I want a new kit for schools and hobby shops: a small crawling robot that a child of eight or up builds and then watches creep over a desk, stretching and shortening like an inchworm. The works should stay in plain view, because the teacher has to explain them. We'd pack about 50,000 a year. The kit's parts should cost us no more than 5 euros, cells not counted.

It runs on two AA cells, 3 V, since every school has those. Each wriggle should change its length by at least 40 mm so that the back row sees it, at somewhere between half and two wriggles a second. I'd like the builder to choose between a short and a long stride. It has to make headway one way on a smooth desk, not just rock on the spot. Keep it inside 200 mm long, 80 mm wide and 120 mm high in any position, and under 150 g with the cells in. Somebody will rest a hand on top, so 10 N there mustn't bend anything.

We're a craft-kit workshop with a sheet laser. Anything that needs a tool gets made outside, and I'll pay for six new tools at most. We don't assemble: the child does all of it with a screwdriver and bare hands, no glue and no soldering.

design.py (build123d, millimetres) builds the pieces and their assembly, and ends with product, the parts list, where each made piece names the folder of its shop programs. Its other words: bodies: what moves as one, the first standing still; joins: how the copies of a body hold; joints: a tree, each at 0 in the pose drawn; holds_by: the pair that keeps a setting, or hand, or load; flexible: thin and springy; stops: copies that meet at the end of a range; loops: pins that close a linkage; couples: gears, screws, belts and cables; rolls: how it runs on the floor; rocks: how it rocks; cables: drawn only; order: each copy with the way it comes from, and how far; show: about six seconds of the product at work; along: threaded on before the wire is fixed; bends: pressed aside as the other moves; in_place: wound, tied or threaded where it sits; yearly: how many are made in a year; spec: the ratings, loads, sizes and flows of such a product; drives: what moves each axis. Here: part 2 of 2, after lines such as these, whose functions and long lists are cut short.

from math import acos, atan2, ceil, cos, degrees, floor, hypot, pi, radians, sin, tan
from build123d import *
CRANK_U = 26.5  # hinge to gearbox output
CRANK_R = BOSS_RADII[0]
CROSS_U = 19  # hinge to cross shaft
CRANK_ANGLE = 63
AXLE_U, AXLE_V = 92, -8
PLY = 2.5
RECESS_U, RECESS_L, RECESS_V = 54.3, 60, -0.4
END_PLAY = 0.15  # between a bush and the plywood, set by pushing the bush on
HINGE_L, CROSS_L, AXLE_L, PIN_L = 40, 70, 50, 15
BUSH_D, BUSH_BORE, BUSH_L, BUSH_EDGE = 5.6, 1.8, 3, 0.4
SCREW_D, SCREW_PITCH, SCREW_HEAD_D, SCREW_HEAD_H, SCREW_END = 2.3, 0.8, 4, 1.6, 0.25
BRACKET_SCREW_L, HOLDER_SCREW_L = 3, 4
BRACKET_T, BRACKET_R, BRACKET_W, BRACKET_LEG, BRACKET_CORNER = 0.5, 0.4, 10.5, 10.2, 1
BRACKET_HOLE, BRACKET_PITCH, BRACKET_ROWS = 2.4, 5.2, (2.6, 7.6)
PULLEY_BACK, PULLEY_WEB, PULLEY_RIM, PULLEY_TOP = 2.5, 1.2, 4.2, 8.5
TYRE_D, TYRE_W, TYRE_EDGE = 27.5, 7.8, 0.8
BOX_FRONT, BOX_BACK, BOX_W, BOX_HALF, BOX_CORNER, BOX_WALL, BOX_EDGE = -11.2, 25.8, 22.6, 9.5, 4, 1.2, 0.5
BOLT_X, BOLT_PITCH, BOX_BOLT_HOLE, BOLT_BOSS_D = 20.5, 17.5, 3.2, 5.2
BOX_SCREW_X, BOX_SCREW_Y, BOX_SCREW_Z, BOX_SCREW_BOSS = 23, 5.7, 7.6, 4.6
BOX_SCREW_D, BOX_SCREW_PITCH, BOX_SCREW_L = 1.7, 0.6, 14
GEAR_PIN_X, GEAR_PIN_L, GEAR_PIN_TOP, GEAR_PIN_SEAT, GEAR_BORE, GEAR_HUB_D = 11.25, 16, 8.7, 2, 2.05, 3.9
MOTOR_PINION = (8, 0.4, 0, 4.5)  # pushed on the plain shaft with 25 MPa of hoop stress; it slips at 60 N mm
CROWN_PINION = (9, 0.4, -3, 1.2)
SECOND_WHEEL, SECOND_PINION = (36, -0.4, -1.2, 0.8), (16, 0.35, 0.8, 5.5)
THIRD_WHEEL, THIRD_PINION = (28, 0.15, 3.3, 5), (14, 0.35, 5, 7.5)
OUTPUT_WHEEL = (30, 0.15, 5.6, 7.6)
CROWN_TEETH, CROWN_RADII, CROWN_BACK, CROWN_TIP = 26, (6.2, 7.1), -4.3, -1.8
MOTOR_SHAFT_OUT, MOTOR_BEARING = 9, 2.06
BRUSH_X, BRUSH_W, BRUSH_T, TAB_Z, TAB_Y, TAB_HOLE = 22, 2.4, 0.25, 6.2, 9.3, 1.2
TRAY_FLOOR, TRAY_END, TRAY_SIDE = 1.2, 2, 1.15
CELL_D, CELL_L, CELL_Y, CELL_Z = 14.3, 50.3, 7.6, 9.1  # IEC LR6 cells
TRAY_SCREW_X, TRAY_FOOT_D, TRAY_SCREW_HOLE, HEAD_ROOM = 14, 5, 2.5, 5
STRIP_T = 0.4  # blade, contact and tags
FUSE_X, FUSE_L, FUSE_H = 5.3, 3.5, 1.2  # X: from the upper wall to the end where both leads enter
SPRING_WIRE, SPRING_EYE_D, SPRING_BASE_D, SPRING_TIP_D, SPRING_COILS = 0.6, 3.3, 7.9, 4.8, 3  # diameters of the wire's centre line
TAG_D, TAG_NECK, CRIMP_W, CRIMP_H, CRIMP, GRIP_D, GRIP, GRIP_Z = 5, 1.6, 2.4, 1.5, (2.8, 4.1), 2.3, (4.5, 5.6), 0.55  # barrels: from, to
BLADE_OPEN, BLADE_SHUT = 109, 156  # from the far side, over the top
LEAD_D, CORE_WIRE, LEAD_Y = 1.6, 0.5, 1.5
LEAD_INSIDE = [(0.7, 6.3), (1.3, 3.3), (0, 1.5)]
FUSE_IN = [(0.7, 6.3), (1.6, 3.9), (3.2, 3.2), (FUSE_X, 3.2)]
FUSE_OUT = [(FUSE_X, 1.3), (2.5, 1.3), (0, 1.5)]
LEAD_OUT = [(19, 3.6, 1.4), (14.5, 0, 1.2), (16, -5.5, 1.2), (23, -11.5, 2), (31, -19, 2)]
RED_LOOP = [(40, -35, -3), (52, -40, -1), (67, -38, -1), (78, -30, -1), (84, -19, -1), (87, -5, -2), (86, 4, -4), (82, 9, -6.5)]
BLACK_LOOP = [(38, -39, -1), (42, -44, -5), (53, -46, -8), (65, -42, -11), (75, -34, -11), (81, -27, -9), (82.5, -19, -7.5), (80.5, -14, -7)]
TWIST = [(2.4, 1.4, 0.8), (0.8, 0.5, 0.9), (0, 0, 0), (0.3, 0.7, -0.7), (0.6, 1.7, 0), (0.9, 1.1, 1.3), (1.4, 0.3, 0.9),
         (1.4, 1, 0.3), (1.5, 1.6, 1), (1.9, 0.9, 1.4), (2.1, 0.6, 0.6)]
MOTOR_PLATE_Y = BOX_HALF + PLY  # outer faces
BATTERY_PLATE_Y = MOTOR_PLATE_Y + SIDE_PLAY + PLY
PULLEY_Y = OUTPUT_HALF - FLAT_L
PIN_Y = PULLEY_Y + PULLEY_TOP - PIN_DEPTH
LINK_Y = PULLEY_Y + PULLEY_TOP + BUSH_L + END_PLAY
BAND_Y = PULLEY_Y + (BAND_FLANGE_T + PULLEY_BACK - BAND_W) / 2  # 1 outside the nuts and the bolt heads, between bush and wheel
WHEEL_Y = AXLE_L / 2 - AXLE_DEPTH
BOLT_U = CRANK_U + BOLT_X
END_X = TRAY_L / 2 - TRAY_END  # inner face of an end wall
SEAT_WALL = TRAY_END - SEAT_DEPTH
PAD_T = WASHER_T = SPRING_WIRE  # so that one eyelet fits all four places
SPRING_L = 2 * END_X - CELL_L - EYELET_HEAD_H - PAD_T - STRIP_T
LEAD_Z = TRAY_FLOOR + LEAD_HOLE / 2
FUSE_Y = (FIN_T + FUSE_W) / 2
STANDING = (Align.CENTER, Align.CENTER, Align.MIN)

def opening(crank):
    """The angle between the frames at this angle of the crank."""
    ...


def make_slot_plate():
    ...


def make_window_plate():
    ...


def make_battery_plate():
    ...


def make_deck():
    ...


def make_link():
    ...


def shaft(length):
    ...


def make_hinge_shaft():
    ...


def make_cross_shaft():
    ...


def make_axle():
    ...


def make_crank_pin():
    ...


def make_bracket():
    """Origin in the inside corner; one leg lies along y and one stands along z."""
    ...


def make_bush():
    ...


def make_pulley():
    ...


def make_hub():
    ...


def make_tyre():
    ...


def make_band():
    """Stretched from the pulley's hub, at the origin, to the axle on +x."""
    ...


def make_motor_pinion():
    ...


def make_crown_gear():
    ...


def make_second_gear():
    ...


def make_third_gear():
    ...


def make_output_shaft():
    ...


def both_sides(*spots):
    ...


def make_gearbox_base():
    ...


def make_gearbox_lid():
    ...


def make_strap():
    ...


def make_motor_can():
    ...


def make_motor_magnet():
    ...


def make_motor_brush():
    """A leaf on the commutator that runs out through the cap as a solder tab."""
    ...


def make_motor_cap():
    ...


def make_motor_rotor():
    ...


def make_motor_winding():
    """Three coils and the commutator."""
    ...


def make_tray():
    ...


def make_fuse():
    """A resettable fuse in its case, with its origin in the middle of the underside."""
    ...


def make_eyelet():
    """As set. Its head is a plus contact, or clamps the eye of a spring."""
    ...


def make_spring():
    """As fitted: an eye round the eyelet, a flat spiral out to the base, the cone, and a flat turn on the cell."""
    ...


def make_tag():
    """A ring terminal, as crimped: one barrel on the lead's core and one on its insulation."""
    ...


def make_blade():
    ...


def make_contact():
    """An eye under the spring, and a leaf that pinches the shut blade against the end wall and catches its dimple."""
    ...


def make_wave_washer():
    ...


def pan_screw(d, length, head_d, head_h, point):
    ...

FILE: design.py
def make_bolt():
    return pan_screw(3, 30, 5.6, 2.4, 0.35)


def make_bracket_screw():
    return pan_screw(SCREW_D, BRACKET_SCREW_L, SCREW_HEAD_D, SCREW_HEAD_H, SCREW_END)


def make_holder_screw():
    return pan_screw(SCREW_D, HOLDER_SCREW_L, SCREW_HEAD_D, SCREW_HEAD_H, SCREW_END)


def make_pulley_screw():
    return pan_screw(2, 12, 3.8, 1.65, 1.6)


def make_gearbox_screw():
    return pan_screw(BOX_SCREW_D, BOX_SCREW_L, 3.2, 1.4, 1.4)


def make_nut():
    with BuildPart() as nut:
        Cylinder(3.2, 2.4, align=STANDING)
        chamfer(nut.edges().filter_by(GeomType.CIRCLE), 0.4)
        with BuildSketch():
            RegularPolygon(5.5 / 2, 6, major_radius=False)
        extrude(amount=2.4, mode=Mode.INTERSECT)
        Hole(3 / 2)
    return nut.part


def make_gear_pin():
    return shaft(GEAR_PIN_L)


def make_cell():
    with BuildPart() as cell:
        Cylinder(CELL_D / 2, CELL_L - 1.2, align=STANDING)
        fillet(cell.edges().filter_by(GeomType.CIRCLE), 0.5)
        Cylinder(5.1 / 2, CELL_L, align=STANDING)
    return cell.part


OPENING = opening(CRANK_ANGLE)
LEAN = radians(OPENING / 2)
HINGE_Z = TYRE_D / 2 + AXLE_U * cos(LEAN) - AXLE_V * sin(LEAN)
MOTOR = Plane((0, 0, HINGE_Z), (sin(LEAN), 0, -cos(LEAN)), (0, -1, 0)).location
BATTERY = Plane((0, 0, HINGE_Z), (-sin(LEAN), 0, -cos(LEAN)), (0, 1, 0)).location
GEARBOX = MOTOR * Pos(CRANK_U, 0)
GEAR_PIN = GEARBOX * Pos(GEAR_PIN_X, 0)
CAN = GEARBOX * Pos(BOX_BACK, 0)
CRANK = GEARBOX * Rot(Z=CRANK_ANGLE)
PIN = CRANK * Pos(CRANK_R, 0)
CROSS = BATTERY * Pos(CROSS_U, 0)
BANDED = MOTOR * Pos(AXLE_U, AXLE_V)
FREE = BATTERY * Pos(AXLE_U, AXLE_V)
LINK = Plane(PIN.position, CROSS.position - PIN.position, (0, -1, 0)).location
BAND = GEARBOX * Rot(Z=degrees(atan2(AXLE_V, AXLE_U - CRANK_U)))
HOLDER = BATTERY * Pos(RECESS_U, BRACKET_T) * Rot(X=-90)
DECK = BATTERY * Pos(RECESS_U, -PLY) * Rot(X=-90)
BANDED_PHASE, FREE_PHASE = 52, 3


def meshed(angle, driver, follower, toward):
    """The angle of a gear whose teeth fall between those of one that stands at this angle."""
    return toward + 180 + 180 / follower[0] - (angle - toward) * driver[0] / follower[0]


THIRD_ANGLE = meshed(CRANK_ANGLE, OUTPUT_WHEEL, THIRD_PINION, 0)
SECOND_ANGLE = meshed(THIRD_ANGLE, THIRD_WHEEL, SECOND_PINION, 180)
CROWN_ANGLE = meshed(SECOND_ANGLE, SECOND_WHEEL, CROWN_PINION, 0)
ROTOR = CAN * Rot(X=180 / MOTOR_PINION[0] + CROWN_ANGLE * CROWN_TEETH / MOTOR_PINION[0])


def outward(place, y):
    """Two places on an axis, y from the middle and facing out: the near one, then the far one."""
    return sorted((place * Pos(Z=y), place * Rot(X=180) * Pos(Z=y)), key=lambda spot: spot.position.Y)


def end_wall(end, side):
    """On the inside of the holder's upper (-1) or lower (1) wall, at the near (1) or far (-1) cell; z points in, y up."""
    return HOLDER * Plane((end * END_X, side * CELL_Y, CELL_Z), (0, -end, 0), (-end, 0, 0)).location


PLUS, MINUS, PIVOT, JAW = end_wall(-1, 1), end_wall(-1, -1), end_wall(1, -1), end_wall(1, 1)
SPRING_SEATS = [MINUS, JAW * Pos(Z=STRIP_T)]
TAGS = [place * Pos(Z=-SEAT_WALL - STRIP_T) for place in (PLUS, MINUS)]
BRACKETS = [HOLDER * Rot(Z=turn) * Pos(0, BATTERY_PLATE_Y, -BRACKET_T) * Rot(X=180) for turn in (0, 180)]
PAIR = (-BRACKET_PITCH / 2, BRACKET_PITCH / 2)

if __name__ == "__main__":
    bush, bracket_screw, eyelet, hub, tyre = make_bush(), make_bracket_screw(), make_eyelet(), make_hub(), make_tyre()
    wheels = outward(BANDED * Rot(Z=BANDED_PHASE), WHEEL_Y) + outward(FREE * Rot(Z=FREE_PHASE), WHEEL_Y)
    bushes = (outward(BATTERY, BATTERY_PLATE_Y + END_PLAY) + outward(CROSS, BATTERY_PLATE_Y + END_PLAY)
              + outward(CROSS, LINK_Y - END_PLAY - BUSH_L) + outward(CROSS, LINK_Y + PLY + END_PLAY)
              + outward(PIN, LINK_Y - END_PLAY - BUSH_L) + outward(PIN, LINK_Y + PLY + END_PLAY)
              + outward(BANDED, MOTOR_PLATE_Y + END_PLAY))
    screws = ([place * Pos(x, -BRACKET_T, BRACKET_ROWS[1]) * Rot(X=90) for place in BRACKETS for x in PAIR]
              + [place * Pos(x, BRACKET_ROWS[1], -BRACKET_T) * Rot(X=180) for place in BRACKETS for x in PAIR])
    assembly = Compound(children=[
        GEARBOX * Rot(X=180) * make_gearbox_base(),  # Gearbox base-1
        GEARBOX * make_gearbox_lid(),  # Gearbox lid-1
        *[GEARBOX * Pos(x, y, BOX_SCREW_Z) * make_gearbox_screw() for x, y in both_sides((BOX_SCREW_X, BOX_SCREW_Y))],  # Gearbox screw
        GEAR_PIN * Pos(Z=GEAR_PIN_TOP - GEAR_PIN_L) * make_gear_pin(),  # Gear pin-1
        GEAR_PIN * Rot(Z=CROWN_ANGLE) * make_crown_gear(),  # Crown gear-1
        GEARBOX * Rot(Z=SECOND_ANGLE) * make_second_gear(),  # Second gear-1
        GEAR_PIN * Rot(Z=THIRD_ANGLE) * make_third_gear(),  # Third gear-1
        CRANK * make_output_shaft(),  # Output shaft-1
        CAN * make_motor_can(),  # Motor can-1
        *[CAN * Rot(X=turn) * make_motor_magnet() for turn in (0, 180)],  # Motor magnet
        CAN * make_motor_cap(),  # Motor cap-1
        *[CAN * Pos(BRUSH_X, 0) * Rot(Z=turn) * make_motor_brush() for turn in (0, 180)],  # Motor brush
        ROTOR * make_motor_rotor(),  # Motor rotor-1
        ROTOR * make_motor_winding(),  # Motor winding-1
        ROTOR * Pos(-MOTOR_SHAFT_OUT, 0) * Rot(Y=90) * make_motor_pinion(),  # Motor pinion-1
        GEARBOX * make_strap(),  # Strap-1
        MOTOR * Pos(Z=BOX_HALF) * make_slot_plate(),  # Slot plate-1
        MOTOR * Pos(Z=-MOTOR_PLATE_Y) * make_window_plate(),  # Window plate-1
        *[MOTOR * Pos(u, v, MOTOR_PLATE_Y) * make_bolt() for u, v in both_sides((BOLT_U, BOLT_PITCH / 2))],  # Bolt
        *[MOTOR * Pos(u, v, -MOTOR_PLATE_Y) * Rot(X=180) * make_nut() for u, v in both_sides((BOLT_U, BOLT_PITCH / 2))],  # Nut
        *[place * make_pulley() for place in outward(CRANK, PULLEY_Y)],  # Pulley
        *[place * make_pulley_screw() for place in outward(CRANK, PULLEY_Y + PULLEY_TOP)],  # Pulley screw
        *[place * make_crank_pin() for place in outward(PIN, PIN_Y)],  # Crank pin
        *[place * make_link() for place in outward(LINK, LINK_Y)],  # Link
        *[place * make_band() for place in outward(BAND, BAND_Y)],  # Band
        *[BATTERY * Pos(Z=z) * make_battery_plate() for z in (-BATTERY_PLATE_Y, BATTERY_PLATE_Y - PLY)],  # Battery plate
        *[place * make_bracket() for place in BRACKETS],  # Bracket
        DECK * make_deck(),  # Deck-1
        *[place * bracket_screw for place in screws],  # Bracket screw
        BATTERY * Pos(Z=-HINGE_L / 2) * make_hinge_shaft(),  # Hinge shaft-1
        CROSS * Pos(Z=-CROSS_L / 2) * make_cross_shaft(),  # Cross shaft-1
        *[place * Pos(Z=-AXLE_L / 2) * make_axle() for place in (BANDED, FREE)],  # Axle
        *[place * bush for place in bushes],  # Bush
        *[place * hub for place in wheels],  # Hub
        *[place * tyre for place in wheels],  # Tyre
        HOLDER * make_tray(),  # Tray-1
        HOLDER * Pos(FUSE_X + FUSE_L / 2 - END_X, FUSE_Y, TRAY_FLOOR) * make_fuse(),  # Fuse-1
        *[HOLDER * Pos(x, 0, TRAY_FLOOR) * make_holder_screw() for x in (-TRAY_SCREW_X, TRAY_SCREW_X)],  # Holder screw
        *[place * eyelet for place in (PLUS * Pos(Z=PAD_T), *[seat * Pos(Z=SPRING_WIRE) for seat in SPRING_SEATS])],  # Eyelet
        PIVOT * Pos(Z=STRIP_T + WASHER_T) * eyelet,  # Pivot-1
        PIVOT * Pos(Z=STRIP_T) * make_wave_washer(),  # Wave washer-1
        *[place * make_tag() for place in TAGS],  # Tag
        *[place * make_spring() for place in SPRING_SEATS],  # Spring
        PIVOT * Rot(Z=BLADE_OPEN) * make_blade(),  # Blade-1
        JAW * make_contact(),  # Contact-1
        *[place * Pos(Z=SPRING_L) * make_cell() for place in SPRING_SEATS],  # Cell
    ])


def at(place, *point):
    return [round(c, 3) for c in (place * Pos(*point)).position]


def way(place, *direction):
    return [round(c, 5) for c in ((place * Pos(*direction)).position - place.position).normalized()]


def copies(name, *numbers):
    return [f"{name}-{n}" for n in numbers]


def put(names, direction, travel):
    return {"put": names if isinstance(names, list) else [names], "from": direction, "travel": travel}


def both(name, first, travel):
    """A near and a far copy, each from its own side."""
    return [put(f"{name}-{first}", NEAR, travel), put(f"{name}-{first + 1}", FAR, travel)]


def tapping(d, pitch, length):
    return [{"male": True, "d": d, "pitch": -pitch, "from": [0, 0, 0], "to": [0, 0, -length]}]


def flat_ended(length):
    return {"bought": f"pan head tapping screw PB {SCREW_D} x {length}, flat end", "material": "steel", "finish": "zinc steel", "grams": 0.2,
            "threads": tapping(SCREW_D, SCREW_PITCH, length)}


def unit_part(unit, material, finish, grams):
    return {"bought": unit, "material": material, "finish": finish, "grams": grams}


def smooth(points):
    """A cable's way through these (body, point) pairs."""
    spots = [points[0][1], *(spot for _, spot in points), points[-1][1]]
    return [[body, [round(c, 2) for c in spot], [round(c, 3) for c in (after - before).normalized()]]
            for (body, spot), before, after in zip(points, spots, spots[2:])]


def bare_end(side):
    return [("motor frame", (CAN * Pos(BRUSH_X + x, side * (TAB_Y + y), TAB_Z + BRUSH_T / 2 + z)).position) for x, y, z in TWIST]


def on_floor(side, points):
    return [("battery frame", (HOLDER * Pos(x - END_X, side * y, LEAD_Z)).position) for x, y in points]


def from_crimp(tag, side, points):
    """From a tag's crimp along the holder's floor."""
    return [*[("battery frame", (tag * Pos(0, -y, GRIP_Z)).position) for y in GRIP], *on_floor(side, points)]


def lead(start, side, loop):
    """From its start in the holder out through the end wall, which takes any pull on the black lead, while the fuse's joint takes it on the red one;
    then over the cross shaft and under the hinge, in a loose loop to a tab of the motor."""
    return smooth([*start, *on_floor(side, [(-TRAY_END, LEAD_Y)]),
                   *[("battery frame", (BATTERY * Pos(u, v, -side * y)).position) for u, v, y in LEAD_OUT],
                   *[("motor frame" if n else "battery frame", (MOTOR * Pos(u, v, -y)).position) for n, (u, v, y) in enumerate(loop)],
                   bare_end(side)[0]])


NEAR, FAR = [0, -1, 0], [0, 1, 0]
UP = way(BATTERY, 0, 1, 0)
TO_FOOT, TO_HEAD = way(BATTERY, 1, 0, 0), way(BATTERY, -1, 0, 0)
SWING = [opening(CRANK_ANGLE + turn) - OPENING for turn in range(360)]
HINGE_RANGE = [floor(10 * min(SWING)) / 10, ceil(10 * max(SWING)) / 10]
SWITCH_RANGE = [-BLADE_OPEN, BLADE_SHUT - BLADE_OPEN]
GEAR_MOTOR = "TT gear motor, 1:48 gearbox, double shaft, 3 V, 100 rpm, 0.15 A free, 1 A stalled"
CELL_HOLDER = "battery holder 2 x AA with knife switch, crimped 150 mm leads and a resettable fuse, 1 A hold, 2 A trip, in the plus lead"
WOOD = {"material": "plywood", "finish": "maple"}
WIRE = {"material": "steel C45", "finish": "zinc steel"}
GEAR, CASE = (GEAR_MOTOR, "acetal (POM)", "#f2f2ee plastic"), (GEAR_MOTOR, "ABS", "#ecdc1e plastic")
BRASS, SPRUNG = (CELL_HOLDER, "brass C260", "brass"), (CELL_HOLDER, "spring steel", "nickel")
GEAR_MOTOR_PARTS = ["Gearbox base-1", "Gearbox lid-1", *copies("Gearbox screw", 1, 2), "Gear pin-1", "Crown gear-1", "Second gear-1", "Third gear-1",
                    "Output shaft-1", "Strap-1", "Motor can-1", "Motor cap-1", *copies("Motor magnet", 1, 2), *copies("Motor brush", 1, 2),
                    "Motor rotor-1", "Motor winding-1", "Motor pinion-1"]
HOLDER_PARTS = ["Tray-1", "Fuse-1", *copies("Eyelet", 1, 2, 3), "Pivot-1", "Wave washer-1", *copies("Tag", 1, 2), *copies("Spring", 1, 2), "Contact-1", "Blade-1"]

product = {
    "name": "Crawling robot kit",
    "yearly": 50000,
    "pieces": {
        "Slot plate": {"folder": "slot_plate", **WOOD},
        "Window plate": {"folder": "window_plate", **WOOD},
        "Battery plate": {"folder": "battery_plate", **WOOD},
        "Deck": {"folder": "deck", **WOOD},
        "Link": {"folder": "link", **WOOD},
        "Hinge shaft": {"folder": "hinge_shaft", **WIRE},
        "Cross shaft": {"folder": "cross_shaft", **WIRE},
        "Axle": {"folder": "axle", **WIRE},
        "Crank pin": {"folder": "crank_pin", **WIRE},
        "Bracket": {"folder": "bracket", "material": "steel DC01", "finish": "zinc steel"},
        "Bush": {"folder": "bush", "material": "TPU", "finish": "#ff8a1e plastic"},
        "Pulley": {"folder": "pulley", "material": "acetal (POM)", "finish": "#ffc20a plastic"},
        "Hub": {"folder": "hub", "material": "PP", "finish": "#eeeaf2 plastic"},
        "Tyre": {"folder": "tyre", "material": "TPE", "finish": "black rubber"},
        "Gearbox base": unit_part(*CASE, 3.4),
        "Gearbox lid": unit_part(*CASE, 3.2),
        "Gearbox screw": {**unit_part(GEAR_MOTOR, "steel", "zinc steel", 0.3), "threads": tapping(BOX_SCREW_D, BOX_SCREW_PITCH, BOX_SCREW_L)},
        "Gear pin": unit_part(GEAR_MOTOR, "steel", "steel", 0.4),
        "Motor pinion": unit_part(*GEAR, 0.07),
        "Crown gear": unit_part(*GEAR, 0.4),
        "Second gear": unit_part(*GEAR, 0.8),
        "Third gear": unit_part(*GEAR, 0.5),
        "Output shaft": unit_part(*GEAR, 1.6),
        "Strap": {**unit_part(GEAR_MOTOR, "TPU", "clear", 0.5), "flexible": True},
        "Motor can": unit_part(GEAR_MOTOR, "steel", "zinc steel", 5.5),
        "Motor magnet": unit_part(GEAR_MOTOR, "ferrite", "dark grey paint", 2),
        "Motor cap": unit_part(GEAR_MOTOR, "PA6", "black plastic", 0.8),
        "Motor brush": unit_part(GEAR_MOTOR, "phosphor bronze", "copper", 0.1),
        "Motor rotor": unit_part(GEAR_MOTOR, "steel", "steel", 4.7),
        "Motor winding": unit_part(GEAR_MOTOR, "copper", "copper", 2),
        "Tray": unit_part(CELL_HOLDER, "PP", "black plastic", 4.6),
        "Fuse": unit_part(CELL_HOLDER, "PA6", "#2e9e5b plastic", 0.05),
        "Eyelet": unit_part(*BRASS, 0.2),
        "Pivot": unit_part(*BRASS, 0.2),
        "Tag": unit_part(*BRASS, 0.1),
        "Blade": unit_part(CELL_HOLDER, "phosphor bronze", "nickel", 0.6),
        "Contact": {**unit_part(*SPRUNG, 0.3), "flexible": True},
        "Spring": {**unit_part(*SPRUNG, 0.2), "flexible": True},
        "Wave washer": unit_part(*SPRUNG, 0.03),
        "Band": {"bought": "rubber band no. 14, 51 flat x 1.6 x 1.1", "material": "rubber NR", "finish": "#d9a21b rubber", "grams": 0.2},
        "Cell": {"bought": "CELL AA", "finish": "#c9c7d2 paint", "grams": 23},
        "Bolt": {"bought": "ISO7045 M3x30"},
        "Nut": {"bought": "ISO4032 M3"},
        "Bracket screw": flat_ended(BRACKET_SCREW_L),
        "Holder screw": flat_ended(HOLDER_SCREW_L),
        "Pulley screw": {"bought": "TAPPING 2x12"},
    },
    "bodies": {
        "motor frame": ["Slot plate-1", "Window plate-1", "Gearbox base-1", "Gearbox lid-1"],
        "crank": ["Output shaft-1", *copies("Pulley", 1, 2), *copies("Pulley screw", 1, 2), *copies("Crank pin", 1, 2), *copies("Bush", 9, 10, 11, 12)],
        "third gear": ["Third gear-1"],
        "second gear": ["Second gear-1"],
        "crown gear": ["Crown gear-1"],
        "rotor": ["Motor rotor-1", "Motor winding-1", "Motor pinion-1"],
        "near link": ["Link-1"],
        "far link": ["Link-2"],
        # The hinge shaft and the cross shaft are free to turn in this frame's plates too
        "battery frame": [*copies("Battery plate", 1, 2), *copies("Bracket", 1, 2), "Deck-1", *copies("Bracket screw", *range(1, 9)), *copies("Holder screw", 1, 2),
                          "Hinge shaft-1", "Cross shaft-1", *copies("Bush", *range(1, 9)), "Tray-1", "Fuse-1", *copies("Eyelet", 1, 2, 3), "Pivot-1", "Wave washer-1",
                          *copies("Tag", 1, 2), *copies("Spring", 1, 2), "Contact-1", *copies("Cell", 1, 2)],
        "blade": ["Blade-1"],
        "banded wheels": ["Axle-1", *copies("Hub", 1, 2), *copies("Tyre", 1, 2), *copies("Bush", 13, 14)],
        "free wheels": ["Axle-2", *copies("Hub", 3, 4), *copies("Tyre", 3, 4)],
    },
    "joins": [
        *[[f"Bush-{n}", on, "press"] for n, on in enumerate(2 * ["Hinge shaft-1"] + 6 * ["Cross shaft-1"] + 2 * copies("Crank pin", 1, 2) + 2 * ["Axle-1"], 1)],
        *[[f"Crank pin-{n}", f"Pulley-{n}", "press"] for n in (1, 2)],
        *[[f"Hub-{n}", f"Axle-{(n + 1) // 2}", "press"] for n in (1, 2, 3, 4)],
        *[[f"Tyre-{n}", f"Hub-{n}", "press"] for n in (1, 2, 3, 4)],
        *[[f"Cell-{n}", "Tray-1", "snap"] for n in (1, 2)],
    ],
    "joints": [
        {"name": "crank", "type": "hinge", "on": "motor frame", "moves": "crank", "at": at(GEARBOX), "axis": NEAR},
        {"name": "hinge", "type": "hinge", "on": "motor frame", "moves": "battery frame", "at": at(MOTOR), "axis": FAR,
         "range": HINGE_RANGE},  # the linkage sets this range; there is no stop
        {"name": "near link", "type": "hinge", "on": "crank", "moves": "near link", "at": at(PIN, 0, 0, LINK_Y + PLY / 2), "axis": NEAR},
        {"name": "far link", "type": "hinge", "on": "crank", "moves": "far link", "at": at(PIN, 0, 0, -LINK_Y - PLY / 2), "axis": NEAR},
        {"name": "third gear", "type": "hinge", "on": "motor frame", "moves": "third gear", "at": at(GEAR_PIN), "axis": NEAR},
        {"name": "second gear", "type": "hinge", "on": "motor frame", "moves": "second gear", "at": at(GEARBOX), "axis": NEAR},
        {"name": "crown gear", "type": "hinge", "on": "motor frame", "moves": "crown gear", "at": at(GEAR_PIN), "axis": NEAR},
        {"name": "rotor", "type": "hinge", "on": "motor frame", "moves": "rotor", "at": at(CAN), "axis": way(MOTOR, 1, 0, 0)},
        {"name": "banded axle", "type": "hinge", "on": "motor frame", "moves": "banded wheels", "at": at(BANDED), "axis": NEAR},
        {"name": "free axle", "type": "hinge", "on": "battery frame", "moves": "free wheels", "at": at(FREE), "axis": NEAR},  # it also floats 2 each way
        {"name": "switch", "type": "hinge", "on": "battery frame", "moves": "blade", "at": at(PIVOT), "axis": TO_HEAD,
         "range": SWITCH_RANGE, "holds_by": ["Wave washer-1", "Blade-1"]},
    ],
    "stops": [{"joint": "switch", "at": limit, "between": ["Blade-1", "Tray-1"]} for limit in SWITCH_RANGE],

    "loops": [{"between": [link, "battery frame"], "at": at(CROSS, 0, 0, side * (LINK_Y + PLY / 2)), "axis": NEAR} for link, side in (("near link", -1), ("far link", 1))],
    "couples": [
        {"follows": "third gear", "drive": "crank", "ratio": -OUTPUT_WHEEL[0] / THIRD_PINION[0], "between": ["Third gear-1", "Output shaft-1"]},
        {"follows": "second gear", "drive": "third gear", "ratio": -THIRD_WHEEL[0] / SECOND_PINION[0], "between": ["Second gear-1", "Third gear-1"]},
        {"follows": "crown gear", "drive": "second gear", "ratio": -SECOND_WHEEL[0] / CROWN_PINION[0], "between": ["Crown gear-1", "Second gear-1"]},
        {"follows": "rotor", "drive": "crown gear", "ratio": CROWN_TEETH / MOTOR_PINION[0], "between": ["Motor pinion-1", "Crown gear-1"]},
        # Band-2 does the same on the far side. The two pull the robot with 0.2 N, and slip when the wheels are held
        {"follows": "banded axle", "drive": "crank", "between": ["Axle-1", "Pulley-1"], "belt": "Band-1"},
    ],
    "bends": [["Contact-1", "Blade-1"]],
    # On the short stride, lifting the V and driving the wheels ask 0.021 N m at most, and 0.008 on average over a turn, at about 80 rpm.
    "drives": [{"joint": "crank", "by": ["Motor can-1", "Motor rotor-1"], "rated": 0.015, "peak": 0.04, "speed": 600}],
    # The free wheels also run ahead and fall back as the V opens and shuts
    "rolls": {"along": [1, 0, 0], "wheels": [["banded axle", "Tyre-1"], ["free axle", "Tyre-3"]], "driven_by": "banded axle"},
    "order": [
        {"put": GEAR_MOTOR_PARTS},  # the holder's leads are twisted on its tabs first, while these are free all round
        put("Slot plate-1", NEAR, 12),
        put("Window plate-1", FAR, 12),
        put(copies("Bolt", 1, 2), NEAR, 35),
        put(copies("Nut", 1, 2), FAR, 10),
        {"group": "far side", "steps": [{"put": ["Battery plate-2"]}, put("Bracket-2", UP, 25), put(copies("Bracket screw", 3, 4), FAR, 8)]},
        {"group": "battery frame", "steps": [
            {"put": ["Battery plate-1"]},
            put("Bracket-1", UP, 25),
            put(copies("Bracket screw", 1, 2), NEAR, 8),
            put("Deck-1", FAR, 15),
            put(copies("Bracket screw", 5, 6), UP, 8),
            put("@far side", FAR, 15),
            put(copies("Bracket screw", 7, 8), UP, 8)]},
        put("@battery frame", TO_FOOT, 30),
        put("Hinge shaft-1", NEAR, 45),
        *both("Bush", 1, 8),
        put("Axle-1", NEAR, 55),
        *both("Bush", 13, 15),
        *both("Pulley", 1, 10),
        *both("Pulley screw", 1, 16),
        {"put": copies("Band", 1, 2), "in_place": "wound"},  # stretched over the pulley and the end of the axle
        put(HOLDER_PARTS, UP, 20),
        put(copies("Holder screw", 1, 2), UP, 20),
        *both("Crank pin", 1, 8),
        *both("Bush", 9, 15),
        put("Cross shaft-1", NEAR, 70),
        *both("Bush", 3, 25),
        *both("Bush", 5, 15),
        put("Axle-2", NEAR, 55),
        *[{"group": f"wheel {n}", "steps": [{"put": [f"Hub-{n}"]}, put(f"Tyre-{n}", NEAR if n % 2 else FAR, 10)]} for n in (1, 2, 3, 4)],
        *[put(f"@wheel {n}", NEAR if n % 2 else FAR, 10) for n in (3, 4, 1, 2)],
        *both("Link", 1, 12),
        *both("Bush", 7, 8),
        *both("Bush", 11, 8),
        put(copies("Cell", 1, 2), UP, 20),
    ],
    "rocks": {"axis": NEAR, "centre": at(BANDED), "range": [limit / 2 for limit in HINGE_RANGE]},
    "show": [{"move": {"switch": BLADE_SHUT - BLADE_OPEN}, "seconds": 0.8},
             *[{"move": {"crank": turn, "rock": round(SWING[turn % 360] / 2, 2)}, "seconds": 0.1, "steady": True} for turn in range(15, 721, 15)],
             {"move": {"switch": 0}, "seconds": 0.6}],
    # One rail: 3 V from two alkaline AA cells in series, 0.3 A crawling and 1 A stalled, on leads that bear 2 A. The fuse carries 1 A and trips at 2 A.
    # Near cell plus, eyelet, tag, red tail, fuse, red lead, motor, black lead, tag, eyelet, spring, far cell, pivot, wave washer, blade, contact,
    # eyelet, spring, near cell minus. Lifting the blade stops the motor.
    # Each tag is crimped on its lead's core and insulation. At the motor the builder twists the bare ends on; the kit has no plug or clip.
    # The leads hang limp; their loops flatten as the V opens
    "cables": [
        {"d": LEAD_D, "finish": "#b5142c plastic", "through": smooth(from_crimp(TAGS[0], 1, FUSE_IN))},
        {"d": LEAD_D, "finish": "#b5142c plastic", "through": lead(on_floor(1, FUSE_OUT), 1, RED_LOOP)},
        {"d": LEAD_D, "finish": "black plastic", "through": lead(from_crimp(TAGS[1], -1, LEAD_INSIDE), -1, BLACK_LOOP)},
        *[{"d": CORE_WIRE, "finish": "copper", "through": smooth(bare_end(side))} for side in (1, -1)],
    ],
    "spec": {
        "size": [None, CROSS_L, None],
        "grams": 133,
        "volts": 3,
        "watts": 0.9,
        "work": [{"drive": "crank", "by": "motor", "out": "hinge", "travel": 42, "newtons": 22, "rated": 15}],  # N mm: 1.5 times what lifts its own weight
    },
}
